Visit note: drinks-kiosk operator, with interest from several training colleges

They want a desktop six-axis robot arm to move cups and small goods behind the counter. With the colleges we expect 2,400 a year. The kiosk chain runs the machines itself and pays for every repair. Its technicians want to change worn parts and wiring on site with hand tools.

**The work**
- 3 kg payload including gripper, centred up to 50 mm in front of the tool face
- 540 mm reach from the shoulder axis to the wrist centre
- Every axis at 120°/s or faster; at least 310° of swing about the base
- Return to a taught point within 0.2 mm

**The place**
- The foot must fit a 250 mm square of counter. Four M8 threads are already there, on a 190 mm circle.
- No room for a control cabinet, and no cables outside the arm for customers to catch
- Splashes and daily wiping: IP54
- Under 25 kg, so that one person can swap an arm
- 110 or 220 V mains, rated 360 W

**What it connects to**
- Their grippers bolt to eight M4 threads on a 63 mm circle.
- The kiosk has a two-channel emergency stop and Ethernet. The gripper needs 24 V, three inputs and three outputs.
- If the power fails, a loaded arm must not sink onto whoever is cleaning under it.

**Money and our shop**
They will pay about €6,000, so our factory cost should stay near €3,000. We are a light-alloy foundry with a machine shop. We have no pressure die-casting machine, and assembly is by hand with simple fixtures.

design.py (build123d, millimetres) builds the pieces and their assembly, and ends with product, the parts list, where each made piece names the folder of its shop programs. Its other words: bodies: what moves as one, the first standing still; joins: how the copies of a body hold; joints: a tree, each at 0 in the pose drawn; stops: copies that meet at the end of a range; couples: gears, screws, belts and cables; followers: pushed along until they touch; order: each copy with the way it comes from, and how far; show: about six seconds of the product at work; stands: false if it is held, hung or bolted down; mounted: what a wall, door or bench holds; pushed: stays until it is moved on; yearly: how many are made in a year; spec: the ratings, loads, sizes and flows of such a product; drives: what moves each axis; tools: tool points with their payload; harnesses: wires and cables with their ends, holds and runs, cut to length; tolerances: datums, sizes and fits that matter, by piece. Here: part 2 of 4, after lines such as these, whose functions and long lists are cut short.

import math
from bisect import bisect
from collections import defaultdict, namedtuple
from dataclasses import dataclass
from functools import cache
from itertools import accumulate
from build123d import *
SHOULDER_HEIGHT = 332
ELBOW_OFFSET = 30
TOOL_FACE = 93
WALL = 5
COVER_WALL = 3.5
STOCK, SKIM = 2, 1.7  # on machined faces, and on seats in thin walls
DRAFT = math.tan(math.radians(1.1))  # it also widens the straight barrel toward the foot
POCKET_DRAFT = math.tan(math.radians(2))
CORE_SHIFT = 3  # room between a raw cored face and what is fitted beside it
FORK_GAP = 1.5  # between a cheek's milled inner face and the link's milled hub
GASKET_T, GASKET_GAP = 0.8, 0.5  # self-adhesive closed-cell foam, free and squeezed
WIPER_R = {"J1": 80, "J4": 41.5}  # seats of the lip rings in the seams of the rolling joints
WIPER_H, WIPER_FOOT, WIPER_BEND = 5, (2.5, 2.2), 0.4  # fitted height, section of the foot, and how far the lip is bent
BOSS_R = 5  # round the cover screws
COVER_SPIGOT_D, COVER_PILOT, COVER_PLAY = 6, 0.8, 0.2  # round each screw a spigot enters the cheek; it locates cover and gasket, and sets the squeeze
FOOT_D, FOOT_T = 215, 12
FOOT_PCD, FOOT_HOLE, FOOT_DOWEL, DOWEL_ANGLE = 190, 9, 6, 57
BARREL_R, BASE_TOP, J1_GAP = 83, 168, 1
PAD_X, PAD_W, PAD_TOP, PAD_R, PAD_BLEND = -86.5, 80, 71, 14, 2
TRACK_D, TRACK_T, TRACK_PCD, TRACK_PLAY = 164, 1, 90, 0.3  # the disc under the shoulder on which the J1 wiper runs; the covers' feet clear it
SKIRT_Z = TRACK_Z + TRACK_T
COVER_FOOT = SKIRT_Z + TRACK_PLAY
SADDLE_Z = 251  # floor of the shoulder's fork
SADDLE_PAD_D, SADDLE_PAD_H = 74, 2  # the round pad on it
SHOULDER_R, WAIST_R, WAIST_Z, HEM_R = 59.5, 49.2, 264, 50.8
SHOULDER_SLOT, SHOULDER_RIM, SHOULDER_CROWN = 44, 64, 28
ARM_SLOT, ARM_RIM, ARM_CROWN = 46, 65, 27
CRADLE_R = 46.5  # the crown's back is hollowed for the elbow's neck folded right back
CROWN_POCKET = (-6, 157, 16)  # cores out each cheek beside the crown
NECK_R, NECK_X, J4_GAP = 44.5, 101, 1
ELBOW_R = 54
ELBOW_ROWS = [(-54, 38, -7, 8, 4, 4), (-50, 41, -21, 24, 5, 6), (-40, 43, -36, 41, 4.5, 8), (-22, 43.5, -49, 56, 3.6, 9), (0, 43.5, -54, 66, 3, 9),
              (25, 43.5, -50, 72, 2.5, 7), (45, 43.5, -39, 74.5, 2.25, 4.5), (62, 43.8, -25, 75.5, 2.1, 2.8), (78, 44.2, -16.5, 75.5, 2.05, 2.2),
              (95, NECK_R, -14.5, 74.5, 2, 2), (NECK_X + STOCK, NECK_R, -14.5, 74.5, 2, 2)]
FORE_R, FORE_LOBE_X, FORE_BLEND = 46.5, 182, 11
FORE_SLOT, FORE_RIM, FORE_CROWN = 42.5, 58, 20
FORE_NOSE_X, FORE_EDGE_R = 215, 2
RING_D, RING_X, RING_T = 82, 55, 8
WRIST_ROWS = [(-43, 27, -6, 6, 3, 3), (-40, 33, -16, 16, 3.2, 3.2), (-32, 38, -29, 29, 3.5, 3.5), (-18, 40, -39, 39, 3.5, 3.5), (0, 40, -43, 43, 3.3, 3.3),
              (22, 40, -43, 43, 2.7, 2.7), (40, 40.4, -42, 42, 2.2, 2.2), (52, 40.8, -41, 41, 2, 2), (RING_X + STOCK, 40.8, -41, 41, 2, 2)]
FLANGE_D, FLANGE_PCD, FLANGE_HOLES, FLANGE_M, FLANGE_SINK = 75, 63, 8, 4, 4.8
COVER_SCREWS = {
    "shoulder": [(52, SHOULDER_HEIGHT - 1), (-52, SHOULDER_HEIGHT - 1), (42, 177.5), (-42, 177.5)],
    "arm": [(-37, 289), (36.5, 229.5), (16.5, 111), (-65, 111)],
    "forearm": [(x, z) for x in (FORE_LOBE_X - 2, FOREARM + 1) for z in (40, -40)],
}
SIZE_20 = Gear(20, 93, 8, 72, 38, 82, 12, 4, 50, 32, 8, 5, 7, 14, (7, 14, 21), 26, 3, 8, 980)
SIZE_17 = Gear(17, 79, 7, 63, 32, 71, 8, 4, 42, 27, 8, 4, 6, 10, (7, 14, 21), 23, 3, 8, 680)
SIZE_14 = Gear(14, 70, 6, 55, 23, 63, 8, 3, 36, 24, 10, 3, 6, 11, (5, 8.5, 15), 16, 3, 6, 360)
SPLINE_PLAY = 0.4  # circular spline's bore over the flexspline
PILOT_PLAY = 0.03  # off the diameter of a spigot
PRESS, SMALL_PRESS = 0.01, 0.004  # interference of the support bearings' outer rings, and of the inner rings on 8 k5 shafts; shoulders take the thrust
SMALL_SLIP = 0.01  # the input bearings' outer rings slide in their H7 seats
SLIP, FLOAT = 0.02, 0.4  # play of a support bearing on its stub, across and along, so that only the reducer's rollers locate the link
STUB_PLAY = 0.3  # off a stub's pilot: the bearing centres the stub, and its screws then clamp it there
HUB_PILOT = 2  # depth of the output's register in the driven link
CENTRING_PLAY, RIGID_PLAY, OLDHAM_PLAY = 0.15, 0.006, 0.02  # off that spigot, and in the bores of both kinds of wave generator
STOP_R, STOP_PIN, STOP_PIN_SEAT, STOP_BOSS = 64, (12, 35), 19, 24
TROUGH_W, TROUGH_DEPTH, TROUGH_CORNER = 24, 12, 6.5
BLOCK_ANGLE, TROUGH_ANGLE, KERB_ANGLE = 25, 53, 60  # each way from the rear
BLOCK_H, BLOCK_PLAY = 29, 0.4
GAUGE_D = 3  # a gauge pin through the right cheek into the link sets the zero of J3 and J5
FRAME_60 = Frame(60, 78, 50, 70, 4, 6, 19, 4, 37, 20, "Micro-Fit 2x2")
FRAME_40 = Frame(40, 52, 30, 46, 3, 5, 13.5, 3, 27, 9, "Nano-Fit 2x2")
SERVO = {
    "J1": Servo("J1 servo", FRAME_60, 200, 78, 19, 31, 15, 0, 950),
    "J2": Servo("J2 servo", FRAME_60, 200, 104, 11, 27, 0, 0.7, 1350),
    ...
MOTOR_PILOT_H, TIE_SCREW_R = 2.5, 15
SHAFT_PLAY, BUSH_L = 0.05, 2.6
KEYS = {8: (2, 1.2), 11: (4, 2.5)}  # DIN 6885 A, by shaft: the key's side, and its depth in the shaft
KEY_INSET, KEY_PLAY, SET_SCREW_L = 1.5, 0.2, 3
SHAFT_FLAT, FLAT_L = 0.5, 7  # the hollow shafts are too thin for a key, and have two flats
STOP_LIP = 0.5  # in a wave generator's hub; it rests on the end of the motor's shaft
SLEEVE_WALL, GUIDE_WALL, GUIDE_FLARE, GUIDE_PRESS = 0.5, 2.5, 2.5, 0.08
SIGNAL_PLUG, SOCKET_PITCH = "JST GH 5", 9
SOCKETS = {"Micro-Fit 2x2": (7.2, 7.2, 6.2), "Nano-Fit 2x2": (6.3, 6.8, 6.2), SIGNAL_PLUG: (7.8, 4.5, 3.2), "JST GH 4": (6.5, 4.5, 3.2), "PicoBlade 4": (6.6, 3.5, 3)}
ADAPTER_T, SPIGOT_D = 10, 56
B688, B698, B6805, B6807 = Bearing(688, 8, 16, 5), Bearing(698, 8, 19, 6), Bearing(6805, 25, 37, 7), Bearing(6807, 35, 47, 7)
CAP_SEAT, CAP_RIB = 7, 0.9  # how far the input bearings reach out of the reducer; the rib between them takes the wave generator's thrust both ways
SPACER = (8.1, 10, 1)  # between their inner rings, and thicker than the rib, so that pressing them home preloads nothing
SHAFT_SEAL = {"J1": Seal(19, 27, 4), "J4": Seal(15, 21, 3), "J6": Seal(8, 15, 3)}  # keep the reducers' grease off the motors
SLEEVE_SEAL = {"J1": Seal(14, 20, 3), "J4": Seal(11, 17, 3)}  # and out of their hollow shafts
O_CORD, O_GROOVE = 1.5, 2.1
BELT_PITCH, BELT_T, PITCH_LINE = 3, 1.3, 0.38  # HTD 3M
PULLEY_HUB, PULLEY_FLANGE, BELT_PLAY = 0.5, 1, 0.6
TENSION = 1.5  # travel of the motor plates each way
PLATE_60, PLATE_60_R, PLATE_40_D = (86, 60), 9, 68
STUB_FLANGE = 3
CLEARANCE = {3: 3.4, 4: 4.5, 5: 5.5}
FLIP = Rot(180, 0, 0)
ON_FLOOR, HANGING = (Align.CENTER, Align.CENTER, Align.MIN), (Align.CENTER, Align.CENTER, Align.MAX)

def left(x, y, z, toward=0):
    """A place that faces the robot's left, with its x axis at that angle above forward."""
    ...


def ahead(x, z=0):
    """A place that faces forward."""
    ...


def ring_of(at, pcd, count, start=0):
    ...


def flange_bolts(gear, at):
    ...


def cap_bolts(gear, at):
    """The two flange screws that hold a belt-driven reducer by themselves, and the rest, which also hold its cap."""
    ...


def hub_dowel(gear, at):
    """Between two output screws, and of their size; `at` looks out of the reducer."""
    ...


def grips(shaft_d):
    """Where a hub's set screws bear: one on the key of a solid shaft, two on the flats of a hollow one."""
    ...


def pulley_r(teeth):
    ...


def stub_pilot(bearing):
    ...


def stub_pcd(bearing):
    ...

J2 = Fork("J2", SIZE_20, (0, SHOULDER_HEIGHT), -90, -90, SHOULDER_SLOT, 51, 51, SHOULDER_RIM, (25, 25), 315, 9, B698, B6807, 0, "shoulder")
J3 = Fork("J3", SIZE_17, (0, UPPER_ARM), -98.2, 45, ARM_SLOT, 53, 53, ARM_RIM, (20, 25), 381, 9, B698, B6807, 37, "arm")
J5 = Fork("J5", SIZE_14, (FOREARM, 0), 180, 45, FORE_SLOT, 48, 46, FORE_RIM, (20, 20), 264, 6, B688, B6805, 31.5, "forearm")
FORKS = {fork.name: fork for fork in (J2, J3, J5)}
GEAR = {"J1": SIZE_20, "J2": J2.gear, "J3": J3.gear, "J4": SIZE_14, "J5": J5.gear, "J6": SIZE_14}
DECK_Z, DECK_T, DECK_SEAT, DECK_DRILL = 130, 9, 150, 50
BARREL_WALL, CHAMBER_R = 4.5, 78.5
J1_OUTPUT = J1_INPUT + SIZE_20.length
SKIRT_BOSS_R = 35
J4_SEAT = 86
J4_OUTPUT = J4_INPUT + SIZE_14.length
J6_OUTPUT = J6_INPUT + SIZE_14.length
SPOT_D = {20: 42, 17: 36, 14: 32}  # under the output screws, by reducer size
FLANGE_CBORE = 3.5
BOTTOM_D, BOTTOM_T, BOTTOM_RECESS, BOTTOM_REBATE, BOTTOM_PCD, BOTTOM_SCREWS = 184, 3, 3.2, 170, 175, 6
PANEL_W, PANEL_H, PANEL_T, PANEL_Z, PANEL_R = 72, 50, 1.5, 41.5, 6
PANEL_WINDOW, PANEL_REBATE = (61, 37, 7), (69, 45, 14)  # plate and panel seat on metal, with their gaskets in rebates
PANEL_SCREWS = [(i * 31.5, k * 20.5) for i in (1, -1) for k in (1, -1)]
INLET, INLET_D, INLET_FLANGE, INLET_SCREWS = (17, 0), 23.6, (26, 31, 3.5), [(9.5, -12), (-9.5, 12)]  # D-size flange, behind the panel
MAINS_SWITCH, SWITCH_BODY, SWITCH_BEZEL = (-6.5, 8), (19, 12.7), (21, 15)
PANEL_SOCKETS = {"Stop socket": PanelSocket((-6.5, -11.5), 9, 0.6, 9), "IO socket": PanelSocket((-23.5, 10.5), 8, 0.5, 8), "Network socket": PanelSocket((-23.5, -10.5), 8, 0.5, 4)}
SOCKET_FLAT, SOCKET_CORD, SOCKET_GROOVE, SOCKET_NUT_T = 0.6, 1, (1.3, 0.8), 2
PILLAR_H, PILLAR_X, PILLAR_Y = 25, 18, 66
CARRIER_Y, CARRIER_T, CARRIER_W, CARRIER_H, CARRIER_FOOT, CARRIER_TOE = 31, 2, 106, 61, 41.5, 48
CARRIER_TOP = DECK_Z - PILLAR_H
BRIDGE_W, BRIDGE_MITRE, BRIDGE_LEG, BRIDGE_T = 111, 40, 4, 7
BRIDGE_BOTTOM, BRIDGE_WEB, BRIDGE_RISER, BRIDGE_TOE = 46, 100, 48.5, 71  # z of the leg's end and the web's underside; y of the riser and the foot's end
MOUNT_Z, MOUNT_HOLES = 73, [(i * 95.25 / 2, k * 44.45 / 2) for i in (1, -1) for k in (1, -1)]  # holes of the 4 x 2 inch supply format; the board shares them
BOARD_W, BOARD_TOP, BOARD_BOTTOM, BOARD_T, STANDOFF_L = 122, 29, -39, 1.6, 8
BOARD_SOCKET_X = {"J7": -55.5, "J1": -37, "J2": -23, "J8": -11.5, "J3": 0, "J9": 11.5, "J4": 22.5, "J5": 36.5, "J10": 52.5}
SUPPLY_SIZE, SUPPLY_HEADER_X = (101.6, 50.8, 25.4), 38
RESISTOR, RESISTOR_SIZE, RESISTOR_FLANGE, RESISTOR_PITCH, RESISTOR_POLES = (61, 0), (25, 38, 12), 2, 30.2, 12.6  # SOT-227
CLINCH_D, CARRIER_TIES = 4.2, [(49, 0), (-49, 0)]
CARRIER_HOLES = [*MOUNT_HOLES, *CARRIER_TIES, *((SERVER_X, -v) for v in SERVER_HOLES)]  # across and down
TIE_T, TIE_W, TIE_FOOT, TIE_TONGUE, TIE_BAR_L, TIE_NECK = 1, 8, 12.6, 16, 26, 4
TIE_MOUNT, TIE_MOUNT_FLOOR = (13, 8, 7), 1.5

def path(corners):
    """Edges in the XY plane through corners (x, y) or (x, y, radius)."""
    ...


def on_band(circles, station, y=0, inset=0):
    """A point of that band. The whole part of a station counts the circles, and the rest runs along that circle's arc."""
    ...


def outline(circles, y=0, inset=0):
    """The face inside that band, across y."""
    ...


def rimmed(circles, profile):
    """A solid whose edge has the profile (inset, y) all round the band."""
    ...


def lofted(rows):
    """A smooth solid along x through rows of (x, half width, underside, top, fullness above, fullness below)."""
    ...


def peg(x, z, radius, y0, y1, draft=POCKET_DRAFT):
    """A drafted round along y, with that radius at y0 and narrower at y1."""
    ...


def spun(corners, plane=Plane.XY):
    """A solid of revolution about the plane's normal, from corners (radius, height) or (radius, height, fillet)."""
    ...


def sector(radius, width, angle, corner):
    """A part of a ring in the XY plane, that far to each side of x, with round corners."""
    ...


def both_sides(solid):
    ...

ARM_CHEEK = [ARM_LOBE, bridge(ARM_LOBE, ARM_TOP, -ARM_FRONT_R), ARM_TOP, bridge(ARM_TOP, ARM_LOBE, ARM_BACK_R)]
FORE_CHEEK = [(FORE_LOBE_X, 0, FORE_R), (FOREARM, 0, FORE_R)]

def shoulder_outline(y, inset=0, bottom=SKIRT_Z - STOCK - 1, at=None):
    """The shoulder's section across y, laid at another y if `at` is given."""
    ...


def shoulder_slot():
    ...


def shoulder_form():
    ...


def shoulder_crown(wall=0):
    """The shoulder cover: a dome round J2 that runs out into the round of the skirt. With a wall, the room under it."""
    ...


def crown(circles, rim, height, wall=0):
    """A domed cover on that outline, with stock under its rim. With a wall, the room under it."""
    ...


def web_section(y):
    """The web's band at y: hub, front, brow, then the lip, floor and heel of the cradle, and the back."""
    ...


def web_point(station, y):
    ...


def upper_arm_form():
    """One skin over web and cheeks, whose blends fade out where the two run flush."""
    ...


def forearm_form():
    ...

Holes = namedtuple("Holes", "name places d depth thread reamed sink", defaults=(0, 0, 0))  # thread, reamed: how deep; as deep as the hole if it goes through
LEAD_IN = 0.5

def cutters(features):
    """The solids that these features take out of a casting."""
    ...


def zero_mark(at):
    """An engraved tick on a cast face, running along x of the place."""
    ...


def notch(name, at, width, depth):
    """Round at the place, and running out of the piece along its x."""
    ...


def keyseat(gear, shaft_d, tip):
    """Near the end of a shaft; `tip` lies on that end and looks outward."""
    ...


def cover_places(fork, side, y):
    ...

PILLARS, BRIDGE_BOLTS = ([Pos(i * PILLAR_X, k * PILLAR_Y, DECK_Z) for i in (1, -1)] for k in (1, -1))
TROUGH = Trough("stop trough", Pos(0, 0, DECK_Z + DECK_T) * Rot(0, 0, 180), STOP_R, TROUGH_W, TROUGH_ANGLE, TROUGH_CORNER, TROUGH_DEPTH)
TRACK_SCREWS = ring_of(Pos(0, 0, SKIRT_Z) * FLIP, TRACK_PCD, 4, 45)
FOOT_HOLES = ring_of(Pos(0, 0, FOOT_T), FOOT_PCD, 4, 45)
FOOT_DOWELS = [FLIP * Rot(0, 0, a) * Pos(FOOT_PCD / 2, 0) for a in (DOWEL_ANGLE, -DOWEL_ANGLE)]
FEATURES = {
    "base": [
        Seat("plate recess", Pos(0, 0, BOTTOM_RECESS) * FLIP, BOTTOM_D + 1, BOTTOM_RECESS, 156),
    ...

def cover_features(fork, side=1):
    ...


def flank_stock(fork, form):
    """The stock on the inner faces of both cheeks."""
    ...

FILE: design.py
def cheek_pockets(fork, hollow):
    """The pockets under both covers, round their screw bosses, and the rough bores on the axis."""
    floor, top = fork.seat + SKIM, fork.rim + STOCK + 2
    pocket = hollow.cut(*(peg(x, z, BOSS_R + 0.5, floor - 1, top) for x, z in COVER_SCREWS[fork.cover]))
    bores = [peg(*fork.centre, d / 2 - STOCK, side * (floor + 1), side * (fork.slot - STOCK - 1)) for side, d in ((1, fork.gear.body_d), (-1, stub_pilot(fork.idle_bearing)))]
    return both_sides(pocket) + bores


def cheek_hollow(fork, circles):
    floor, top = fork.seat + SKIM, fork.rim + STOCK + 1
    return rimmed(circles, path([(WALL + 5, floor), (WALL + 0.4, floor, 3), (WALL + 0.4 - (top - floor) * POCKET_DRAFT, top)]))


def motor_prints(fork):
    at = fork.motor(0).position
    return both_sides(peg(at.X, at.Z, fork.frame.side * 0.4, 30, fork.rim + 6))


def hub_recess(fork):
    return peg(0, 0, fork.gear.body_d / 2 - 0.5, fork.hub + STOCK + 1, fork.output + HUB_PILOT + SKIM)


def hub_print(fork):
    return peg(0, 0, fork.idle_bearing.outside / 2 - 3, -20, -fork.hub - 20)


@cache
def base_outside():
    top, barrel = BASE_TOP + STOCK, lambda z: BARREL_R + (BASE_TOP - z) * DRAFT
    with BuildPart() as body:
        add(spun([(0, 0), (barrel(0), 0), (barrel(top), top), (CHAMBER_R, top), (CHAMBER_R - 1.1, DECK_Z + DECK_T, 2), (0, DECK_Z + DECK_T)]))
        with BuildSketch(Plane((PAD_X - STOCK - 0.5, 0, FOOT_T - 2), (0, 1, 0), (1, 0, -DRAFT))) as pad:
            Trapezoid(PAD_W + 2, PAD_TOP - FOOT_T + 2, 88.8, align=(Align.CENTER, Align.MIN))
            fillet(pad.vertices().group_by(Axis.Y)[-1], PAD_R)
        extrude(amount=25)
        fillet([e for e in body.faces().filter_by(GeomType.CONE).sort_by(SortBy.AREA)[-1].edges() if e.center().X < 0 and FOOT_T < e.center().Z < PAD_TOP + 1], PAD_BLEND)
        add(spun([(0, -STOCK), (FOOT_D / 2 + 0.2, -STOCK), (FOOT_D / 2 - 0.1, FOOT_T, 2), (barrel(FOOT_T), FOOT_T, 2), (barrel(FOOT_T) - 0.2, FOOT_T + 4), (0, FOOT_T + 4)]))
        brim = TROUGH.at * Pos(0, 0, TROUGH_DEPTH)
        extrude(TROUGH.at * sector(STOP_R, TROUGH_W + 2 * WALL + 2, KERB_ANGLE, 3), TROUGH_DEPTH, taper=2)
        fillet([e for e in body.edges(Select.LAST).filter_by(Plane.XY).group_by(Axis.Z)[0] if (e @ 0.5 - TROUGH.at.position).length < STOP_R + WALL], 1.9)
        extrude(brim * sector(STOP_R, TROUGH_W - 2 * STOCK, TROUGH_ANGLE - 2, TROUGH_CORNER - 1), STOCK - TROUGH_DEPTH, taper=2, mode=Mode.SUBTRACT)
        fillet(body.edges(Select.LAST).group_by(Axis.Z)[0], 2)
    return body.part


def base_core():
    """The deck is cast closed: the feeder stands where the reducer's bore will be."""
    inner, deck = lambda z: BARREL_R - BARREL_WALL + (BASE_TOP - z) * DRAFT, DECK_Z - STOCK
    return spun([(0, -30), (inner(-30), -30), (inner(deck), deck, 3), (0, deck)])


def make_base():
    with BuildPart() as base:
        add(base_outside())
        add(base_core(), mode=Mode.SUBTRACT)
        split(bisect_by=Plane.XY)
        split(bisect_by=Plane.XY.offset(BASE_TOP), keep=Keep.BOTTOM)
        with Locations((PAD_X, 0, FOOT_T + 1)):
            Box(10, PAD_W + 10, PAD_TOP, align=(Align.MAX, Align.CENTER, Align.MIN), mode=Mode.SUBTRACT)
        add(cutters(FEATURES["base"]), mode=Mode.SUBTRACT)
    return base.part


@cache
def shoulder_outside():
    floor, top, sill = J2.seat + SKIM, SHOULDER_RIM + STOCK + 1, SKIRT_Z + 9
    hollow = Solid.make_loft([shoulder_outline(SHOULDER_RIM, WALL + lean, sill + lean, y) for y, lean in ((floor, 0.5), (top, 0))], ruled=True)
    hollow = hollow.cut(*(peg(x + math.copysign(BOSS_R, x), z, BOSS_R + 0.5, floor - 1, top + 1) for x, z in COVER_SCREWS["shoulder"] if z < sill))
    with BuildPart() as body:
        add(spun([(0, -1), (SADDLE_PAD_D / 2, -1), (SADDLE_PAD_D / 2, SADDLE_PAD_H, 1), (0, SADDLE_PAD_H)], Plane.XY.offset(SADDLE_Z)))
        add(shoulder_form())
        add(flank_stock(J2, shoulder_form()))
        foot = J1_OUTPUT - HUB_PILOT - STOCK
        add(spun([(0, foot - 1), (SKIRT_BOSS_R + 1.5, foot), (SKIRT_BOSS_R + 1.5, SKIRT_Z), (0, SKIRT_Z)]))
        add(cheek_pockets(J2, hollow), mode=Mode.SUBTRACT)
    return body.part


@cache
def shoulder_core():
    dish, floor, roof = J1_OUTPUT + SIZE_20.hub_wall + SKIM, SKIRT_Z + WALL, SADDLE_Z - WALL
    with BuildPart() as core:
        add(spun([(0, dish), (SKIRT_BOSS_R - 9, dish, 3), (SKIRT_BOSS_R - 4, floor, 3), (BARREL_R - WALL, floor, 3), (BARREL_R - WALL - 2, roof - 31, 50), (50, roof, 8), (0, roof)]))
        Box(2 * BARREL_R, 2 * SHOULDER_SLOT, 2 * SHOULDER_HEIGHT, mode=Mode.INTERSECT)
        add(Pos(2, 0, 0.5 - WALL) * shoulder_slot(), mode=Mode.SUBTRACT)
        with BuildSketch(Plane.XY.offset(SKIRT_Z)):
            SlotCenterPoint((BARREL_R, 0), (STOP_R, 0), STOP_BOSS)
        extrude(amount=STOP_PIN_SEAT + WALL + 2, mode=Mode.SUBTRACT)
        add(spun([(0, dish - 35), (7.5, dish - 35), (7.5, floor), (SPOT_D[20] / 2 - STOCK, floor), (SPOT_D[20] / 2 - STOCK, SADDLE_Z + 10), (0, SADDLE_Z + 10)]))
        add(motor_prints(J2))
    return core.part


def make_shoulder():
    with BuildPart() as shoulder:
        add(shoulder_outside())
        add(shoulder_core(), mode=Mode.SUBTRACT)
        Box(1000, 2 * SHOULDER_RIM, 1000, mode=Mode.INTERSECT)
        add(cutters(FEATURES["shoulder"]), mode=Mode.SUBTRACT)
    return shoulder.part


@cache
def upper_arm_outside():
    with BuildPart() as body:
        add(upper_arm_form())
        add(flank_stock(J3, upper_arm_form()))
        add(both_sides(peg(0, 0, SHOULDER_R - 4, 15, J2.hub + SKIM)))
        add([*cheek_pockets(J3, cheek_hollow(J3, ARM_CHEEK)), hub_recess(J2)], mode=Mode.SUBTRACT)
        add(both_sides(Pos(CROWN_POCKET[0], 0, CROWN_POCKET[1]) * boss(CROWN_POCKET[2], ARM_RIM, J2.hub + 1)), mode=Mode.SUBTRACT)
    return body.part


def boss(radius, y0, y1):
    """A round boss that stands into a link's hollow, from its wall at y0 to y1."""
    return spun([(0, y0), (radius + 1, y0), (radius, y1, 3), (0, y1)], Plane(left(0, 0, 0, 30)))


def web_room(y):
    """The section of the room in the web, a wall's thickness under the skin."""
    front = [on_band(web_section(y), station, y, WALL + abs(y) * DRAFT) for station in (0, 0.5, 1, 1.5, 2, 2.3, 2.6)]
    under = [on_band(web_section(y), station, y, WALL * CRADLE_R / math.sqrt(CRADLE_R**2 - y**2) + 0.5) for station in (4.07, 4.88)]
    back = [web_point(station, y) + Vector(WALL + 0.5, 0, 0) for station in (6.1, 6.3, 6.5, 6.75)]
    edges = [Edge.make_three_point_arc(*front[k:k + 3]) for k in (0, 2, 4)] + [Edge.make_line(*under), Edge.make_spline([*back, front[0]])]
    return Wire(edges + [Edge.make_spline([a @ 1, b @ 0], [a % 1, b % 0]) for a, b in zip(edges[2:], edges[3:])])


@cache
def upper_arm_core():
    with BuildPart() as core:
        add(Solid.make_loft([web_room((J2.hub - WALL) * k / 4) for k in range(-4, 5)]))
        fillet([e for f in core.faces().filter_by(Plane.XZ) for e in f.edges()], 2)
        with BuildSketch(Plane(J3.motor(0))):
            RectangleRounded(PLATE_40_D - 2, J3.frame.side + 4.2, 10)
        extrude(amount=ARM_SLOT, both=True)
        add([boss(SIZE_20.body_d / 2 + WALL, J2.hub, J2.output - SIZE_20.hub_wall - SKIM), boss(B6807.outside / 2 + WALL, -J2.hub, B6807.width + 3 - J2.hub)], mode=Mode.SUBTRACT)
        add([hub_print(J2), *motor_prints(J3)])
    return core.part


def make_upper_arm():
    with BuildPart() as arm:
        add(upper_arm_outside())
        add(upper_arm_core(), mode=Mode.SUBTRACT)
        Box(1000, 2 * ARM_RIM, 1000, mode=Mode.INTERSECT)
        split(bisect_by=Plane.XY.offset(-SHOULDER_R))  # where the gate is milled off
        add(both_sides(peg(0, 0, SHOULDER_R, J2.hub, J2.hub + 5)), mode=Mode.SUBTRACT)
        add(cutters(FEATURES["upper arm"]), mode=Mode.SUBTRACT)
    return arm.part


def hollowed(rows, wall):
    """The rows of the room inside a lofted link whose closed end comes first."""
    return [(x + wall * max(x / rows[0][0], 0), half - wall, low + min(wall, -low / 5) if x < 0 else low + 1.2 * wall, high - min(wall, high / 5), *full) for x, half, low, high, *full in rows]


@cache
def elbow_outside():
    with BuildPart() as body:
        add(lofted(ELBOW_ROWS))
        add(both_sides(peg(0, 0, ELBOW_R - 4.5, 15, J3.hub + SKIM)))
        add(hub_recess(J3), mode=Mode.SUBTRACT)
    return body.part


@cache
def elbow_core():
    land, bore, mouth = J4_SEAT - 11, SPIGOT_D / 2 - STOCK, SIZE_14.flange_d / 2 - 1
    with BuildPart() as core:
        add(lofted(hollowed(ELBOW_ROWS, WALL)))
        split(bisect_by=Plane.YZ.offset(land), keep=Keep.BOTTOM)
        add(spun([(0, -J3.hub + WALL + 1.5), (ELBOW_R - 11, -J3.hub + WALL + 1.5, 3), (ELBOW_R - 10, -15), (0, -15)], Plane(left(0, 0, 0, 30))))  # evens the wall behind the right hub's pad
        # Behind the J3 output only the pad that is faced for the screws stands proud; the wall round it clears the J4 servo by a core's shift.
        add([boss(SIZE_17.body_d / 2 + WALL, J3.hub, FRAME_40.side / 2 + CORE_SHIFT), boss(SPOT_D[17] / 2, J3.hub, J3.output - SIZE_17.hub_wall - SKIM),
             boss(B6807.outside / 2 + WALL, -J3.hub, B6807.width + 3 - J3.hub)], mode=Mode.SUBTRACT)
        add(spun([(0, land - 5), (bore, land - 5), (bore, J4_SEAT + STOCK), (mouth, J4_SEAT + STOCK, 2), (mouth, NECK_X + 25), (0, NECK_X + 28)], Plane(ahead(0, ELBOW_OFFSET))))
        add(hub_print(J3))
    return core.part


def make_elbow():
    with BuildPart() as elbow:
        add(elbow_outside())
        add(elbow_core(), mode=Mode.SUBTRACT)
        split(bisect_by=Plane.YZ.offset(NECK_X), keep=Keep.BOTTOM)
        add(both_sides(peg(0, 0, ELBOW_R, J3.hub, J3.hub + 5)), mode=Mode.SUBTRACT)
        add(cutters(FEATURES["elbow"]), mode=Mode.SUBTRACT)
    return elbow.part


@cache
def forearm_outside():
    with BuildPart() as body:
        add(forearm_form())
        add(flank_stock(J5, forearm_form()))
        add(cheek_pockets(J5, cheek_hollow(J5, FORE_CHEEK)), mode=Mode.SUBTRACT)
    return body.part


@cache
def forearm_core():
    web, floor, mouth, inner = J4_OUTPUT + SIZE_14.hub_wall + SKIM, J4_OUTPUT - HUB_PILOT - SKIM, SIZE_14.flange_d / 2, FORE_R - WALL + 0.5
    access, nose = SPOT_D[14] / 2 - STOCK, FORE_NOSE_X - 7
    with BuildPart() as core:
        with BuildSketch(Plane.XZ):
            with Locations((FORE_LOBE_X, 0)):
                Circle(inner)
            Polygon((web, -50), (nose - 26, -50), (nose, -13), (nose, 13), (nose - 26, 50), (web, 50), align=None, mode=Mode.INTERSECT)
        extrude(amount=J5.motor_seat - 6, both=True)
        add(spun([(0, NECK_X - 28), (mouth, NECK_X - 25), (mouth, floor, 2), (6, floor), (6, web), (NECK_R - WALL, web, 3), (NECK_R - WALL, FORE_LOBE_X - 8), (access, FORE_LOBE_X - 8),
                  (access, FORE_NOSE_X + 10), (0, FORE_NOSE_X + 10)], Plane(ahead(0))))
        add(motor_prints(J5))
    return core.part


def make_forearm():
    with BuildPart() as forearm:
        add(forearm_outside())
        add(forearm_core(), mode=Mode.SUBTRACT)
        Box(1000, 2 * FORE_RIM, 1000, mode=Mode.INTERSECT)
        split(bisect_by=Plane.YZ.offset(NECK_X + J4_GAP))
        add(cutters(FEATURES["forearm"]), mode=Mode.SUBTRACT)
    return forearm.part


@cache
def wrist_outside():
    with BuildPart() as body:
        add(lofted(WRIST_ROWS))
        add(both_sides(peg(0, 0, SIZE_14.flange_d / 2, 15, J5.hub + SKIM)))
        add(hub_recess(J5), mode=Mode.SUBTRACT)
    return body.part


@cache
def wrist_core():
    land, bore = RING_X - 11, SPIGOT_D / 2 - STOCK
    with BuildPart() as core:
        add(lofted(hollowed(WRIST_ROWS, WALL)))
        split(bisect_by=Plane.YZ.offset(land), keep=Keep.BOTTOM)
        split(bisect_by=Plane.XZ.offset(SIZE_14.hub_wall + SKIM - J5.output))
        split(bisect_by=Plane.XZ.offset(J5.hub - B6805.width - 2), keep=Keep.BOTTOM)
        add(spun([(0, land - 2), (bore, land - 2), (bore, RING_X + 25), (0, RING_X + 28)], Plane(ahead(0))))
        add(hub_print(J5))
    return core.part


def make_wrist():
    with BuildPart() as wrist:
        add(wrist_outside())
        add(wrist_core(), mode=Mode.SUBTRACT)
        Box(2 * RING_X, 2 * J5.hub, 200, mode=Mode.INTERSECT)
        add(cutters(FEATURES["wrist"]), mode=Mode.SUBTRACT)
    return wrist.part


# ================================================================ covers and gaskets
CROWNS = {"shoulder": shoulder_crown, "arm": lambda wall: crown(ARM_CHEEK, ARM_RIM, ARM_CROWN, wall), "forearm": lambda wall: crown(FORE_CHEEK, FORE_RIM, FORE_CROWN, wall)}


@cache
def cover_outside(fork):
    return CROWNS[fork.cover](0)


@cache
def cover_core(fork):
    """The room under the dome, round the screw bosses."""
    return CROWNS[fork.cover](COVER_WALL).cut(*(peg(x, z, BOSS_R + 2.6, fork.rim + 38, fork.rim - 12) for x, z in COVER_SCREWS[fork.cover]))


def make_cover(fork, side=1):
    with BuildPart() as cover:
        add(cover_outside(fork))
        add(cover_core(fork), mode=Mode.SUBTRACT)
        split(bisect_by=Plane.XZ.offset(-fork.rim - GASKET_GAP), keep=Keep.BOTTOM)
        if fork is J2:
            split(bisect_by=Plane.XY.offset(COVER_FOOT))
        with Locations(*cover_places(fork, 1, fork.rim - COVER_PILOT)):
            Cylinder(COVER_SPIGOT_D / 2, COVER_PILOT + GASKET_GAP, align=ON_FLOOR)
        add(cutters(cover_features(fork)), mode=Mode.SUBTRACT)
        if side < 0:
            mirror(about=Plane.XZ, mode=Mode.REPLACE)
    return cover.part


def cheek_outline(fork, inset):
    if fork is J2:
        return Face(shoulder_outline(SHOULDER_RIM, inset, SKIRT_Z + inset, 0))
    return outline(ARM_CHEEK if fork is J3 else FORE_CHEEK, 0, inset)


def make_gasket(fork):
    """Flat, with x and y along the cheek's x and z"""
    outer, inner = (cheek_outline(fork, inset) for inset in (0.5, 4.5))
    with BuildPart() as gasket:
        with BuildSketch():
            add(outer.rotate(Axis.X, -90))
            add(inner.rotate(Axis.X, -90), mode=Mode.SUBTRACT)
            for x, z in COVER_SCREWS[fork.cover]:
                edge = outer.outer_wire().closest_points((x, 0, z))[0]
                SlotArc(Edge.make_line((x, z), (edge.X, edge.Z)), 2 * BOSS_R + 0.4)
            add(outer.rotate(Axis.X, -90), mode=Mode.INTERSECT)
            with Locations(*COVER_SCREWS[fork.cover]):
                Circle((COVER_SPIGOT_D + COVER_PLAY) / 2, mode=Mode.SUBTRACT)
        extrude(amount=GASKET_T, dir=(0, 0, 1))
    return gasket.part


def wiper_section(joint):
    """Half section (r, z), from the foot's outer corner up to the lip's tip and down the inside."""
    r, (width, height) = WIPER_R[joint] - PILOT_PLAY, WIPER_FOOT
    return [(r, 0), (r, height), (r - width + 1.35, height, 0.3), (r + 1.25, WIPER_H - 0.2), (r + 0.6, WIPER_H + WIPER_BEND), (r - width, height), (r - width, 0)]


def make_wiper(joint):
    """The black ring in the seam of a rolling joint. It is fitted whole; a spare is cut once, aslant. Its thin, greased lip lies on the turning face with about 20 N a metre, and drags 0.4 N m at J1, 0.1 at J4."""
    with BuildPart() as wiper:
        revolve(half_section((wiper_section(joint), [])), Axis.Z)
    return wiper.part


def make_wiper_track():
    """One unbroken face for the J1 wiper, under the shoulder and both its covers. It is bedded on sealant all over the shoulder's underside"""
    with BuildPart() as track:
        with BuildSketch():
            Circle(TRACK_D / 2)
            Circle(SKIRT_BOSS_R + TRACK_PLAY / 2, mode=Mode.SUBTRACT)
            with Locations((STOP_R, 0)):
                Circle(STOP_PIN[0] / 2 + TRACK_PLAY, mode=Mode.SUBTRACT)
            with PolarLocations(TRACK_PCD / 2, len(TRACK_SCREWS), 45):
                Circle(CLEARANCE[3] / 2, mode=Mode.SUBTRACT)
        extrude(amount=TRACK_T)
    return track.part


def make_stop_block():
    """90 Shore A, greased; the wiper track keeps it in its trough"""
    with BuildPart() as block:
        extrude(sector(STOP_R, TROUGH_W - BLOCK_PLAY, BLOCK_ANGLE, TROUGH_CORNER), BLOCK_H)
    return block.part


def pilot_profile(gear, play=PILOT_PLAY):
    """Half section (r, z) of the spigot that enters a reducer's circular spline, with its O-ring groove."""
    r, groove, top = (gear.hub_d + SPLINE_PLAY - play) / 2, gear.hub_d / 2 - 1, gear.wave_z[0] - 1
    start = (top - O_GROOVE) / 2
    return [(r, 0), (r, start), (groove, start), (groove, start + O_GROOVE), (r, start + O_GROOVE), (r, top - 0.3), (r - 0.3, top)]


def cap_profile(fork):
    """Outside and inside, each from the pulley's end to the reducer's."""
    gear, seat, top = fork.gear, (fork.input_bearing.outside + SMALL_SLIP) / 2, fork.gear.wave_z[0] - 1
    outside = [(seat + 3, -CAP_SEAT), (seat + 3, -gear.cap_t), (gear.flange_d / 2, -gear.cap_t), (gear.flange_d / 2, 0), *pilot_profile(gear)]
    rib = fork.input_bearing.width - CAP_SEAT + SPACER[2] - CAP_RIB
    return outside, [(seat + LEAD_IN, -CAP_SEAT), (seat, LEAD_IN - CAP_SEAT), (seat, rib), (seat - 1, rib), (seat - 1, rib + CAP_RIB), (seat, rib + CAP_RIB),
                     (seat, top - LEAD_IN), (seat + LEAD_IN, top)]


def adapter_profile(joint):
    """Outside and inside, each from the motor's face to the reducer's; z = 0 is the reducer's input face."""
    gear, pilot = GEAR[joint], SERVO[joint].frame.pilot_d / 2 + PILOT_PLAY / 2
    r, spigot, seal, top = (RING_D if joint == "J6" else gear.flange_d) / 2, (SPIGOT_D - PILOT_PLAY) / 2, SHAFT_SEAL[joint], gear.wave_z[0] - 1
    bore, seat = seal.bore / 2 + 1.5, seal.outside / 2
    rear = [(r - LEAD_IN, -ADAPTER_T), (r, LEAD_IN - ADAPTER_T)]
    if joint != "J1":
        rear = [(spigot - LEAD_IN, -ADAPTER_T), (spigot, LEAD_IN - ADAPTER_T), (spigot, -RING_T), (r - LEAD_IN, -RING_T), (r, LEAD_IN - RING_T)]
    inside = [(pilot + LEAD_IN, -ADAPTER_T), (pilot, LEAD_IN - ADAPTER_T), (pilot, 3 - ADAPTER_T), (bore, 3 - ADAPTER_T),
              (bore, top - seal.width), (seat, top - seal.width), (seat, top - LEAD_IN), (seat + LEAD_IN, top)]
    return [*rear, (r, -LEAD_IN), (r - LEAD_IN, 0), *pilot_profile(gear, CENTRING_PLAY if SERVO[joint].bore else PILOT_PLAY)], inside

def stub_profile(fork):
    """Outside and inside, each from the flange to the journal; z = 0 is the cheek's seat."""
    bearing, wall = fork.idle_bearing, fork.seat - fork.slot
    pilot, journal, flange = (stub_pilot(bearing) - STUB_PLAY) / 2, (bearing.bore - SLIP) / 2, stub_pcd(bearing) / 2 + 4
    shoulder, end, bore = wall + FORK_GAP - FLOAT, wall + FORK_GAP + bearing.width, bearing.bore / 2 - 2.5
    outside = [(flange, -STUB_FLANGE), (flange, 0), (pilot, 0), (pilot, wall - 1), (pilot - LEAD_IN, wall - LEAD_IN), (journal + 1.6, wall - LEAD_IN),
               (journal + 1.6, shoulder), (journal, shoulder), (journal, end - LEAD_IN), (journal - LEAD_IN, end)]
    return outside, [(bore + 1.5, -STUB_FLANGE), (bore, 1.5 - STUB_FLANGE), (bore, end - 0.8), (bore + 0.8, end)]


def flange_profile():
    """Outside and inside, each from the skirt's edge to the tool face; z = 0 is the reducer's output face."""
    r, skirt, face, edge, hub, bore = FLANGE_D / 2, SIZE_14.flange_d / 2 + 0.8, TOOL_FACE - J6_OUTPUT, 0.6 - SIZE_14.length, SIZE_14.hub_d / 2, SIZE_14.bore / 2
    inside = [(skirt, edge), (skirt, -1.5), (hub + 0.3, -1.5), (hub, -1.2), (hub, 0), (bore, 0), (bore, face - LEAD_IN), (bore + LEAD_IN, face)]
    return [(r, edge), (r, face - 1.2), (r - 1.2, face)], inside


def shaft_profile(fork):
    """From the pulley's end to the wave generator's; z = 0 is the reducer's input face."""
    r, (collar, _, end), start = (fork.input_bearing.bore + SMALL_PRESS) / 2, fork.gear.wave_z, -CAP_SEAT - pulley_length(fork.belt_w)
    return [(r - LEAD_IN, start), (r, start + LEAD_IN), (r, collar - 1), (r + 1.2, collar - 1), (r + 1.2, collar), (r, collar), (r, end - LEAD_IN), (r - LEAD_IN, end)], [(0, start), (0, end)]


def shaft_keyseats(fork):
    """Under the wave generator, and under the pulley."""
    (_, start), (_, end) = shaft_profile(fork)[1]
    return [keyseat(fork.gear, fork.input_bearing.bore, tip) for tip in (Pos(0, 0, end), Pos(0, 0, start) * FLIP)]


def cap_features(gear):
    cleared, bolts = cap_bolts(gear, Pos(0, 0, -gear.cap_t) * FLIP)
    return [*(notch("notch", p * Pos(0, 0, -gear.cap_t - LEAD_IN), 2 * gear.m + 0.5, gear.cap_t + LEAD_IN) for p in cleared), Holes("reducer screws", bolts, CLEARANCE[gear.m], gear.cap_t)]


# The zero marks of J6 lie underneath
RING_MARK = zero_mark(Pos(RING_D / 2, 0))
FLANGE_BACK = [zero_mark(Pos(FLANGE_D / 2, 0, flange_profile()[0][0][1]) * FLIP), Holes("output dowel", [hub_dowel(SIZE_14, Pos()) * FLIP], SIZE_14.hub_m, 4.2, reamed=3.5)]


def half_section(profile):
    outside, inside = profile
    return Plane.XZ * Face(Wire(path([*outside, *inside[::-1], outside[0]])))


def make_input_cap(fork):
    """Closes a belt-driven reducer and carries the two bearings of its input shaft"""
    with BuildPart() as cap:
        revolve(half_section(cap_profile(fork)), Axis.Z)
        add(cutters(cap_features(fork.gear)), mode=Mode.SUBTRACT)
    return cap.part


def make_input_shaft(fork):
    with BuildPart() as shaft:
        revolve(half_section(shaft_profile(fork)), Axis.Z)
        add(cutters(shaft_keyseats(fork)), mode=Mode.SUBTRACT)
    return shaft.part


def make_adapter(joint):
    """Joins a coaxial servo to its reducer. At J6 it is the black ring."""
    frame = SERVO[joint].frame
    with BuildPart() as adapter:
        revolve(half_section(adapter_profile(joint)), Axis.Z)
        with Locations(*flange_bolts(GEAR[joint], Pos())):
            Hole(CLEARANCE[GEAR[joint].m] / 2)
        with PolarLocations(frame.pcd / 2, 4, 45):
            Hole(frame.m / 2)
        if joint == "J6":
            add(cutters([RING_MARK]), mode=Mode.SUBTRACT)
    return adapter.part


def make_stub(fork):
    """Hollow journal of the support bearing; the harness passes through it"""
    with BuildPart() as stub:
        revolve(half_section(stub_profile(fork)), Axis.Z)
        with PolarLocations(stub_pcd(fork.idle_bearing) / 2, 4):
            Hole(CLEARANCE[3] / 2)
    return stub.part


def make_tool_flange():
    """The polished cup over the J6 reducer."""
    with BuildPart() as flange:
        revolve(half_section(flange_profile()), Axis.Z)
        with Locations((0, 0, TOOL_FACE - J6_OUTPUT)):
            with PolarLocations(SIZE_14.hub_pcd / 2, SIZE_14.hub_bolts):
                CounterBoreHole(CLEARANCE[3] / 2, 3, FLANGE_CBORE)
            with PolarLocations(FLANGE_PCD / 2, FLANGE_HOLES):
                CounterSinkHole(FLANGE_M / 2, FLANGE_SINK / 2, counter_sink_angle=90)
        add(cutters(FLANGE_BACK), mode=Mode.SUBTRACT)
    return flange.part


def sleeve_size(joint):
    """Outside, wall and length of the tube that keeps the harness off a hollow motor shaft."""
    return GEAR[joint].bore, SLEEVE_WALL, GEAR[joint].length + ADAPTER_T + SERVO[joint].length - 0.5


def make_sleeve(joint):
    outside, wall, length = sleeve_size(joint)
    with BuildPart() as sleeve:
        Cylinder(outside / 2, length, align=HANGING)
        Hole(outside / 2 - wall)
    return sleeve.part


def guide_profile(joint):
    gear = GEAR[joint]
    r, bore, top = (gear.bore + GUIDE_PRESS) / 2 + GUIDE_WALL, gear.bore / 2 - SLEEVE_WALL - 0.1, gear.hub_wall + gear.hub_m
    return [(r - LEAD_IN, 0), (r, LEAD_IN), (r, top)], [(bore + 0.2, 0), (bore, 0.2), (bore, top, GUIDE_FLARE)]


def make_guide(joint):
    """A bell mouth in the driven link: it keeps the harness off the sleeve's edge and the heads of the output screws."""
    with BuildPart() as guide:
        revolve(half_section(guide_profile(joint)), Axis.Z)
    return guide.part


def bush_profile(joint):
    r, bore = SERVO[joint].shaft_d / 2 + SHAFT_PLAY - PILOT_PLAY, GEAR[joint].bore / 2 + 0.1
    return [(r, 0), (r, BUSH_L - 0.3), (r - 0.3, BUSH_L)], [(bore, 0), (bore, BUSH_L - LEAD_IN), (bore + LEAD_IN, BUSH_L)]


def make_bush(joint):
    """In the rear of a hollow servo, it keeps the sleeve's free end off the motor shaft. Both are set in retaining compound."""
    with BuildPart() as bush:
        revolve(half_section(bush_profile(joint)), Axis.Z)
    return bush.part


# ================================================================ sheet and extruded pieces
def make_motor_plate(fork):
    """The servo is screwed to it; its slots lie along the belt and set the tension."""
    frame = fork.frame
    with BuildPart() as plate:
        with BuildSketch():
            RectangleRounded(*PLATE_60, PLATE_60_R) if frame is FRAME_60 else Circle(PLATE_40_D / 2)
            Circle(frame.pilot_d / 2 + 0.15, mode=Mode.SUBTRACT)
            with GridLocations(2 * frame.slot_x, 2 * frame.slot_y, 2, 2):
                SlotCenterToCenter(2 * TENSION, CLEARANCE[frame.m], rotation=-fork.turn, mode=Mode.SUBTRACT)
        extrude(amount=frame.plate_t)
        with PolarLocations(frame.pcd / 2, 4, 45):
            Hole(frame.m / 2)
    return plate.part


def make_bottom_plate():
    with BuildPart() as plate:
        Cylinder(BOTTOM_D / 2, BOTTOM_T, align=ON_FLOOR)
        for places, d in ((FOOT_HOLES, FOOT_HOLE), (FOOT_DOWELS, FOOT_DOWEL)):  # notches for the M8 bench bolts and the dowels
            with Locations(*places):
                Cylinder(d / 2 + 1.5, 4 * FOOT_T, mode=Mode.SUBTRACT)
        with Locations((0, 0, BOTTOM_T)), PolarLocations(BOTTOM_PCD / 2, BOTTOM_SCREWS):
            CounterSinkHole(CLEARANCE[3] / 2, 3.36, counter_sink_angle=90)
    return plate.part


def make_bottom_gasket():
    with BuildPart() as gasket:
        with BuildSketch():
            Circle(BOTTOM_REBATE / 2 - 0.2)
            Circle(BOTTOM_REBATE / 2 - 4.2, mode=Mode.SUBTRACT)
        extrude(amount=GASKET_T)
    return gasket.part


def make_panel_gasket():
    with BuildPart() as gasket:
        with BuildSketch():
            RectangleRounded(*PANEL_REBATE)
            offset(amount=-0.2)
            RectangleRounded(*PANEL_WINDOW, mode=Mode.SUBTRACT)
        extrude(amount=GASKET_T)
    return gasket.part


def flatted(d):
    """Section of a panel socket's neck: the flat keeps it from turning."""
    return Face(Wire.make_circle(d / 2)).split(Plane.YZ.offset(d / 2 - SOCKET_FLAT), Keep.BOTTOM)


def make_panel():
    with BuildPart() as panel:
        with BuildSketch():
            RectangleRounded(PANEL_W, PANEL_H, PANEL_R)
            with Locations(INLET):  # D-size cut-out
                Circle(INLET_D / 2 + 0.2, mode=Mode.SUBTRACT)
                with Locations(*INLET_SCREWS):
                    Circle(CLEARANCE[3] / 2, mode=Mode.SUBTRACT)
            with Locations(MAINS_SWITCH):  # 19 x 13 rocker
                Rectangle(*(size + 0.2 for size in SWITCH_BODY), rotation=90, mode=Mode.SUBTRACT)
            for socket in PANEL_SOCKETS.values():
                add(Pos(*socket.at) * flatted(socket.d + 0.2), mode=Mode.SUBTRACT)
            with Locations(*PANEL_SCREWS):
                Circle(CLEARANCE[3] / 2, mode=Mode.SUBTRACT)
        extrude(amount=PANEL_T)
    return panel.part


def bent_section(foot, leg, t):
    """An angle in the XZ plane: its outer corner at the origin, the foot toward -x, the leg toward +z, bent at a radius of one thickness."""
    return Plane.XZ * Face(Wire(path([(-foot, 0), (0, 0, 2 * t), (0, leg), (-t, leg), (-t, t, t), (-foot, t), (-foot, 0)])))


def make_carrier():
    """Hangs from two pillars under the deck, and carries the board."""
    with BuildPart() as carrier:
        extrude(bent_section(CARRIER_FOOT, CARRIER_H, CARRIER_T), CARRIER_W / 2, both=True)
        chamfer(carrier.edges().filter_by(Axis.Z).group_by(Axis.X)[0], (CARRIER_W - CARRIER_TOE) / 2)
        with Locations((CARRIER_Y - PILLAR_Y, 0)), GridLocations(0, 2 * PILLAR_X, 1, 2):
            Hole(CLEARANCE[4] / 2)
        with Locations(*(ahead(0, CARRIER_TOP - MOUNT_Z + v) * Pos(0, u) for u, v in CARRIER_HOLES)):
            Hole(CLINCH_D / 2, 2 * CARRIER_T)
    return carrier.part


def bridge_section():
    """The extrusion's corners (y, z, radius): a leg for the supply, a web under the J1 drive, a riser beside it and a foot on the deck."""
    face, web, riser, foot = CARRIER_Y + BRIDGE_LEG, BRIDGE_WEB + BRIDGE_T, BRIDGE_RISER + BRIDGE_T, DECK_Z - BRIDGE_T
    corners = [(CARRIER_Y, BRIDGE_BOTTOM), (face, BRIDGE_BOTTOM), (face, BRIDGE_WEB), (riser, BRIDGE_WEB), (riser, foot), (BRIDGE_TOE, foot),
               (BRIDGE_TOE, DECK_Z), (BRIDGE_RISER, DECK_Z), (BRIDGE_RISER, web), (CARRIER_Y, web)]
    return path([(CARRIER_Y, MOUNT_Z), *((y, z, 1) for y, z in corners), (CARRIER_Y, MOUNT_Z)])


def make_heat_bridge():
    """Carries the supply and leads its heat into the deck. With paste on both faces it has 0.9 K/W: 23 K at the 26 W that the supply loses at full load."""
    with BuildPart() as sink:
        extrude(Plane.YZ * Face(Wire(bridge_section())), BRIDGE_W / 2, both=True)
        for side in (1, -1):
            split(bisect_by=Plane(Pos(side * BRIDGE_W / 2, CARRIER_Y) * Rot(0, 0, side * BRIDGE_MITRE) * Rot(0, -side * 90, 0)))
        with Locations(*PILLARS):
            Hole(CLEARANCE[4] / 2, BRIDGE_T)
        with Locations(left(0, CARRIER_Y + BRIDGE_LEG, MOUNT_Z)), Locations(*MOUNT_HOLES):
            Hole(CLEARANCE[3] / 2, BRIDGE_LEG)
    return sink.part


def make_tie_angle():
    """Holds the harness by a cable tie round the neck of its tongue; the screw hole is the origin."""
    with BuildPart() as angle:
        extrude(Pos(TIE_FOOT, 0) * bent_section(TIE_FOOT + TIE_W / 2, TIE_TONGUE, TIE_T), TIE_W / 2, both=True)
        with Locations((TIE_FOOT, 0, TIE_TONGUE - TIE_NECK)), GridLocations(0, TIE_W, 1, 2):
            Cylinder(1.5, 4, rotation=(0, 90, 0), mode=Mode.SUBTRACT)
        Hole(CLEARANCE[3] / 2)
    return angle.part


def make_tie_bar():
    with BuildPart() as bar:
        with BuildSketch():
            with Locations((TIE_BAR_L / 2 - TIE_W / 4, 0)):
                RectangleRounded(TIE_BAR_L + TIE_W / 2, TIE_W, 2)
            with Locations((TIE_BAR_L - TIE_NECK, 0)), GridLocations(0, TIE_W, 1, 2):
                Circle(1.5, mode=Mode.SUBTRACT)
            Circle(CLEARANCE[3] / 2, mode=Mode.SUBTRACT)
        extrude(amount=TIE_T)
    return bar.part


def make_control_board():
    with BuildPart() as board:
        with BuildSketch():
            with Locations((0, (BOARD_TOP + BOARD_BOTTOM) / 2)):
                Rectangle(BOARD_W, BOARD_TOP - BOARD_BOTTOM)
            with Locations(*MOUNT_HOLES):
                Circle(1.6, mode=Mode.SUBTRACT)
            with Locations(*((BOARD_SOCKET_X[ref], BOARD_BOTTOM + 4.7) for ref in ("J2", "J3"))):  # pegs of the Micro-Fit sockets
                Circle(1.5, mode=Mode.SUBTRACT)
        extrude(amount=BOARD_T)
    return board.part


# ================================================================ bought units
def roller_ring(gear, play=0):
    """Section of the crossed rollers between a reducer's two rings."""
    r, z, size = gear.hub_d / 2, (gear.cup_z + gear.length - 4) / 2, gear.size / 7 + play
    return [(r + play, z - size), (r + 2 * size, z), (r + play, z + size)]


def make_circular_spline(joint):
    gear = GEAR[joint]
    bore, body, end = (gear.hub_d + SPLINE_PLAY) / 2, (gear.body_d - PILOT_PLAY) / 2, gear.length - 3
    outside = [(gear.flange_d / 2, 0), (gear.flange_d / 2, gear.flange_t), (body, gear.flange_t), (body, end - 1), (body - 1, end)]
    with BuildPart() as spline:
        revolve(half_section((outside, [(bore + 0.3, 0), (bore, 0.6), *roller_ring(gear, SPLINE_PLAY / 2), (bore, end)])), Axis.Z)
        with Locations(*flange_bolts(gear, Pos())):
            Hole(CLEARANCE[gear.m] / 2)
    return spline.part


def make_flexspline(joint):
    gear = GEAR[joint]
    r, mouth = (gear.hub_d - PILOT_PLAY) / 2, gear.wave_z[0]
    outside = [(r, mouth), *((x - PILOT_PLAY / 2, z) for x, z in roller_ring(gear)), (r, gear.length - 0.4), (r - 0.4, gear.length)]
    with BuildPart() as cup:
        revolve(half_section((outside, [(r - 0.9, mouth), (r - 0.9, gear.cup_z), (0, gear.cup_z), (0, gear.length)])), Axis.Z)
        with Locations((0, 0, gear.length)):
            Hole(gear.bore / 2 + 0.03, None if SERVO[joint].bore else 5)
            with PolarLocations(gear.hub_pcd / 2, gear.hub_bolts):
                Hole(gear.hub_m / 2, gear.length - gear.cup_z - 1)
            with Locations(hub_dowel(gear, Pos())):
                Hole((gear.hub_m - PRESS) / 2, gear.hub_m)
    return cup.part


def input_d(joint):
    return FORKS[joint].input_bearing.bore if joint in FORKS else SERVO[joint].shaft_d


def shaft_tip(joint):
    """How far the shaft that carries the wave generator reaches into the reducer."""
    return GEAR[joint].wave_z[2] if joint in FORKS else SERVO[joint].shaft_l - ADAPTER_T


def wave_grip(joint):
    """On the axis, level with the wave generator's set screws."""
    return Pos(0, 0, (GEAR[joint].wave_z[1] + shaft_tip(joint)) / 2)


def hub_cuts(shaft_d, at):
    """The tapped holes of a hub, level with that place, and its keyway."""
    cuts = [at * grip * Pos(0, 0, -2) * Solid.make_cylinder(1.5, 10) for grip in grips(shaft_d)]
    if shaft_d in KEYS:
        side, run = KEYS[shaft_d][0], 40
        cuts.append(at * grips(shaft_d)[0] * Pos(-run / 2, -side / 2, KEY_PLAY - side) * Solid.make_box(run, side, side))
    return cuts


def make_wave_generator(joint):
    # On a hollow shaft cam and hub are one piece. The others have an Oldham coupling between the two, which is drawn solid
    gear, r, tip = GEAR[joint], input_d(joint) / 2, shaft_tip(joint)
    start, hub, _ = gear.wave_z
    bore = r + (RIGID_PLAY if SERVO[joint].bore else OLDHAM_PLAY) / 2
    inside = [(bore, start), (bore, tip)]
    if joint not in FORKS:
        inside += [(r - 1.5, tip), (r - 1.5, tip + STOP_LIP)]
    if seal := SLEEVE_SEAL.get(joint):
        inside += [(seal.outside / 2, tip + STOP_LIP), (seal.outside / 2, tip + STOP_LIP + seal.width)]
    with BuildPart() as wave:
        revolve(half_section(([(gear.hub_d / 2 - 1, start), (gear.hub_d / 2 - 1, hub), (r + 4.5, hub), (r + 4.5, inside[-1][1])], inside)), Axis.Z)
        add(hub_cuts(2 * r, wave_grip(joint)), mode=Mode.SUBTRACT)
    return wave.part


def make_seal(seal):
    """Its open side, toward +z, faces the grease."""
    shaft, seat, width = seal.bore / 2, seal.outside / 2 + 0.05, seal.width
    with BuildPart() as ring:
        with BuildSketch(Plane.XZ):
            Polygon((seat, 0), (seat, width), (seat - 0.8, width), (seat - 0.8, 0.8), (shaft + 1.2, 0.8), (shaft + 0.3, width - 0.5), (shaft - 0.1, width - 0.8), (shaft + 1, 0), align=None)
        revolve(axis=Axis.Z)
    return ring.part


def make_key(side, length):
    with BuildPart() as key:
        with BuildSketch():
            SlotOverall(length, side)
        extrude(amount=side)
    return key.part


def make_dowel(d, length):
    with BuildPart() as dowel:
        Cylinder(d / 2, length, align=ON_FLOOR)
        chamfer(dowel.edges().filter_by(GeomType.CIRCLE), d / 10)
    return dowel.part


def servo_sockets(joint, pair):
    """Plug and mouth of the power socket and of the signal socket; a servo has two such pairs, wired alike."""
    servo = SERVO[joint]
    at = Rot(0, 0, 180 * pair) * Pos(0, servo.frame.socket_y, -servo.length) * FLIP
    return list(zip((servo.frame.plug, SIGNAL_PLUG), ring_of(at, SOCKET_PITCH, 2)))


def make_servo(joint):
    servo = SERVO[joint]
    frame, rotor_l = servo.frame, servo.length * 0.45
    relief = frame.pcd / 2 * math.sqrt(0.5) - frame.m * 1.05
    with BuildPart() as case:
        with BuildSketch():
            Rectangle(frame.side, frame.side)
            Circle(frame.corner_d / 2, mode=Mode.INTERSECT)
        extrude(amount=-servo.length)
        with BuildSketch(Plane.XY.offset(-frame.flange_t)), GridLocations(2 * relief + 20, 2 * relief + 20, 2, 2):
            RectangleRounded(20, 20, frame.m)
        extrude(amount=-servo.length, mode=Mode.SUBTRACT)
        for z in (-rotor_l - 12, 22 - servo.length)[:1 + bool(servo.brake)]:  # joints between motor, brake and drive
            with BuildSketch(Plane.XY.offset(z)):
                Rectangle(frame.side + 2, frame.side + 2)
                Rectangle(frame.side - 1, frame.side - 1, mode=Mode.SUBTRACT)
            extrude(amount=0.8, mode=Mode.SUBTRACT)
        Cylinder(frame.pilot_d / 2, MOTOR_PILOT_H, align=ON_FLOOR)
        with PolarLocations(frame.pcd / 2, 4, 45):
            Hole(CLEARANCE[frame.m] / 2)
        Hole(servo.shaft_d / 2 + SHAFT_PLAY, None if servo.bore else rotor_l + 15)
        with Locations((0, 0, -7.9)):
            Cylinder(frame.side * 0.27 + 0.3, rotor_l + 0.2, align=HANGING, mode=Mode.SUBTRACT)
        for plug, mouth in servo_sockets(joint, 0) + servo_sockets(joint, 1):
            with Locations(mouth):
                Box(*SOCKETS[plug], align=HANGING, mode=Mode.SUBTRACT)
        with Locations((0, 0, -servo.length)), PolarLocations(TIE_SCREW_R, 2):
            Cylinder(1.5, 7, align=ON_FLOOR, mode=Mode.SUBTRACT)
    return case.part


def motor_keyseat(joint):
    return keyseat(GEAR[joint], SERVO[joint].shaft_d, Pos(0, 0, SERVO[joint].shaft_l))


def make_rotor(joint):
    servo = SERVO[joint]
    rotor_l = servo.length * 0.45
    with BuildPart() as rotor:
        with Locations((0, 0, servo.shaft_l)):
            Cylinder(servo.shaft_d / 2, servo.shaft_l + (servo.length - 3 if servo.bore else rotor_l + 14), align=HANGING)
        chamfer(rotor.edges().sort_by(Axis.Z)[-1], 0.4)
        with Locations((0, 0, -8)):
            Cylinder(servo.frame.side * 0.27, rotor_l, align=HANGING)
        if servo.bore:
            with Locations((0, 0, servo.shaft_l)), Locations(*grips(servo.shaft_d)):
                Box(2 * FLAT_L, servo.shaft_d, 2, align=ON_FLOOR, mode=Mode.SUBTRACT)
            Hole(servo.bore / 2)
        else:
            add(cutters([motor_keyseat(joint)]), mode=Mode.SUBTRACT)
    return rotor.part


def pulley_length(belt_w):
    return PULLEY_HUB + 2 * PULLEY_FLANGE + belt_w + BELT_PLAY


def belt_middle(belt_w):
    return (PULLEY_HUB + pulley_length(belt_w)) / 2


def make_pulley(teeth, bore, belt_w, flanged):
    """The motor's two flanges guide the belt; the reducer's is plain, so that the belt can be fitted."""
    r, face = pulley_r(teeth), belt_w + BELT_PLAY
    with BuildPart() as pulley:
        with BuildSketch(Plane.XY.offset(PULLEY_HUB + PULLEY_FLANGE)):
            Circle(r)
            with PolarLocations(r - 0.25, teeth, 180 / teeth):
                Circle(0.9, mode=Mode.SUBTRACT)
        extrude(amount=face)
        with Locations((0, 0, PULLEY_HUB), (0, 0, PULLEY_HUB + PULLEY_FLANGE + face)):
            Cylinder(r + 2 if flanged else r - 1.5, PULLEY_FLANGE, align=ON_FLOOR)
        Cylinder(bore / 2 + 1.2, PULLEY_HUB, align=ON_FLOOR)
        Hole(bore / 2 + 0.01)
        chamfer(pulley.edges(Select.LAST).filter_by(GeomType.CIRCLE).sort_by(Axis.Z)[0], LEAD_IN)
        add(hub_cuts(bore, Pos(0, 0, belt_middle(belt_w))), mode=Mode.SUBTRACT)
    return pulley.part


def make_belt(fork):
    # Its back, lying on the tips of both pulleys; the teeth are left off
    wheels = [(0, 0, pulley_r(fork.teeth[1])), (fork.span, 0, pulley_r(fork.teeth[0]))]
    with BuildPart() as belt:
        with BuildSketch():
            add(outline(wheels, inset=-BELT_T).rotate(Axis.X, -90))
            add(outline(wheels).rotate(Axis.X, -90), mode=Mode.SUBTRACT)
        extrude(amount=fork.belt_w / 2, both=True)
    return belt.part


def make_ring(bore, outside, width):
    with BuildPart() as ring:
        Cylinder(outside / 2, width, align=ON_FLOOR)
        Hole(bore / 2)
    return ring.part


def make_inner_ring(bearing):
    # Balls, cage and seals are left off
    return make_ring(bearing.bore, bearing.bore + 0.32 * (bearing.outside - bearing.bore), bearing.width)


def make_outer_ring(bearing):
    return make_ring(bearing.bore + 0.32 * (bearing.outside - bearing.bore) + 0.2, bearing.outside, bearing.width)


def make_o_ring(gear):
    with BuildPart() as ring:
        Torus(gear.hub_d / 2 - 1 + O_CORD / 2, O_CORD / 2)
    return ring.part


def make_end_cap(gear):
    """Closes the hole through which the driver reaches a reducer's output screws."""
    with BuildPart() as cap:
        Cylinder(SPOT_D[gear.size] / 2 + 0.35, WALL, align=HANGING)
        with Locations((0, 0, -1.5)):
            Cylinder(SPOT_D[gear.size] / 2 - 1.5, WALL, align=HANGING, mode=Mode.SUBTRACT)
    return cap.part


def make_gauge_plug():
    with BuildPart() as plug:
        Cylinder(GAUGE_D / 2 + 1.5, 1.5, align=ON_FLOOR)
        Cylinder(GAUGE_D / 2 + 0.15, 5, align=HANGING)
        chamfer(plug.edges().sort_by(Axis.Z)[0], LEAD_IN)
    return plug.part


def make_cap_screw(m, length):
    with BuildPart() as screw:
        Cylinder(0.75 * m + 0.5, m, align=ON_FLOOR)
        chamfer(screw.edges().sort_by(Axis.Z)[-1], m / 10)
        Cylinder(m / 2, length, align=HANGING)
        with BuildSketch(Plane.XY.offset(m)):
            RegularPolygon({3: 1.25, 4: 1.5, 5: 2}[m], 6, major_radius=False)
        extrude(amount=-0.55 * m, mode=Mode.SUBTRACT)
    return screw.part


def make_countersunk_screw():
    with BuildPart() as screw:
        Cone(1.5, 3.36, 1.86, align=HANGING)
        Cylinder(1.5, 8, align=HANGING)
        with BuildSketch():
            RegularPolygon(1, 6, major_radius=False)
        extrude(amount=-1.3, mode=Mode.SUBTRACT)
    return screw.part


def make_set_screw():
    with BuildPart() as screw:
        Cylinder(1.5, SET_SCREW_L, align=HANGING)
        with BuildSketch():
            RegularPolygon(0.75, 6, major_radius=False)
        extrude(amount=-1.5, mode=Mode.SUBTRACT)
    return screw.part


def make_hexagon(across, height, bore):
    with BuildPart() as nut:
        with BuildSketch():
            RegularPolygon(across / 2, 6, major_radius=False)
        extrude(amount=height)
        Hole(bore / 2)
    return nut.part


def make_pillar():
    with BuildPart() as pillar:
        with BuildSketch():
            RegularPolygon(3.5, 6, major_radius=False)
        extrude(amount=PILLAR_H)
        Cylinder(2, 8, align=HANGING)
        with Locations((0, 0, PILLAR_H)):
            Hole(2, 10)
    return pillar.part


def supply_header(pins):
    """Mouth of a JST VH header: three ways for the mains, two for 48 V."""
    return Pos(SUPPLY_HEADER_X if pins == 2 else -SUPPLY_HEADER_X, -SUPPLY_SIZE[1] / 2, SUPPLY_SIZE[2] / 2 + 1) * Rot(90, 0, 0)


def make_resistor():
    width, length, height = RESISTOR_SIZE
    with BuildPart() as resistor:
        with BuildSketch():
            RectangleRounded(width, length, 8)
        extrude(amount=RESISTOR_FLANGE)
        Box(width, RESISTOR_PITCH - 8.2, height, align=ON_FLOOR)
        with PolarLocations(RESISTOR_PITCH / 2, 2, 90):
            Hole(CLEARANCE[4] / 2)
        with Locations((0, 0, height)), PolarLocations(RESISTOR_POLES / 2, 2):
            Hole(2, 8)
    return resistor.part


def make_tie_mount():
    """The harness lies along y over the screw's head; the tie passes under it through both horns."""
    length, width, height = TIE_MOUNT
    with BuildPart() as saddle:
        Box(*TIE_MOUNT, align=ON_FLOOR)
        with Locations((0, 0, TIE_MOUNT_FLOOR)):
            Box(length / 2, width, height, align=ON_FLOOR, mode=Mode.SUBTRACT)
        with Locations((0, 0, height - 2)):
            Box(length, 3.2, 1.4, mode=Mode.SUBTRACT)
        Hole(CLEARANCE[3] / 2)
    return saddle.part


def make_power_supply():
    """Lies on z = 0; its two headers open toward -y."""
    with BuildPart() as supply:
        Box(*SUPPLY_SIZE, align=ON_FLOOR)
        chamfer(supply.edges().filter_by(Axis.Y).group_by(Axis.Z)[-1], 2)
        with Locations((0, 0, SUPPLY_SIZE[2])), GridLocations(7, 0, 12, 1):
            Box(3, 40, 3, mode=Mode.SUBTRACT)
        for pins in (2, 3):
            with Locations(supply_header(pins)):
                Box(3.96 * pins + 0.5, 9, 7.2, align=HANGING, mode=Mode.SUBTRACT)
        with Locations(*MOUNT_HOLES):
            Cylinder(1.5, 6, align=ON_FLOOR, mode=Mode.SUBTRACT)
    return supply.part
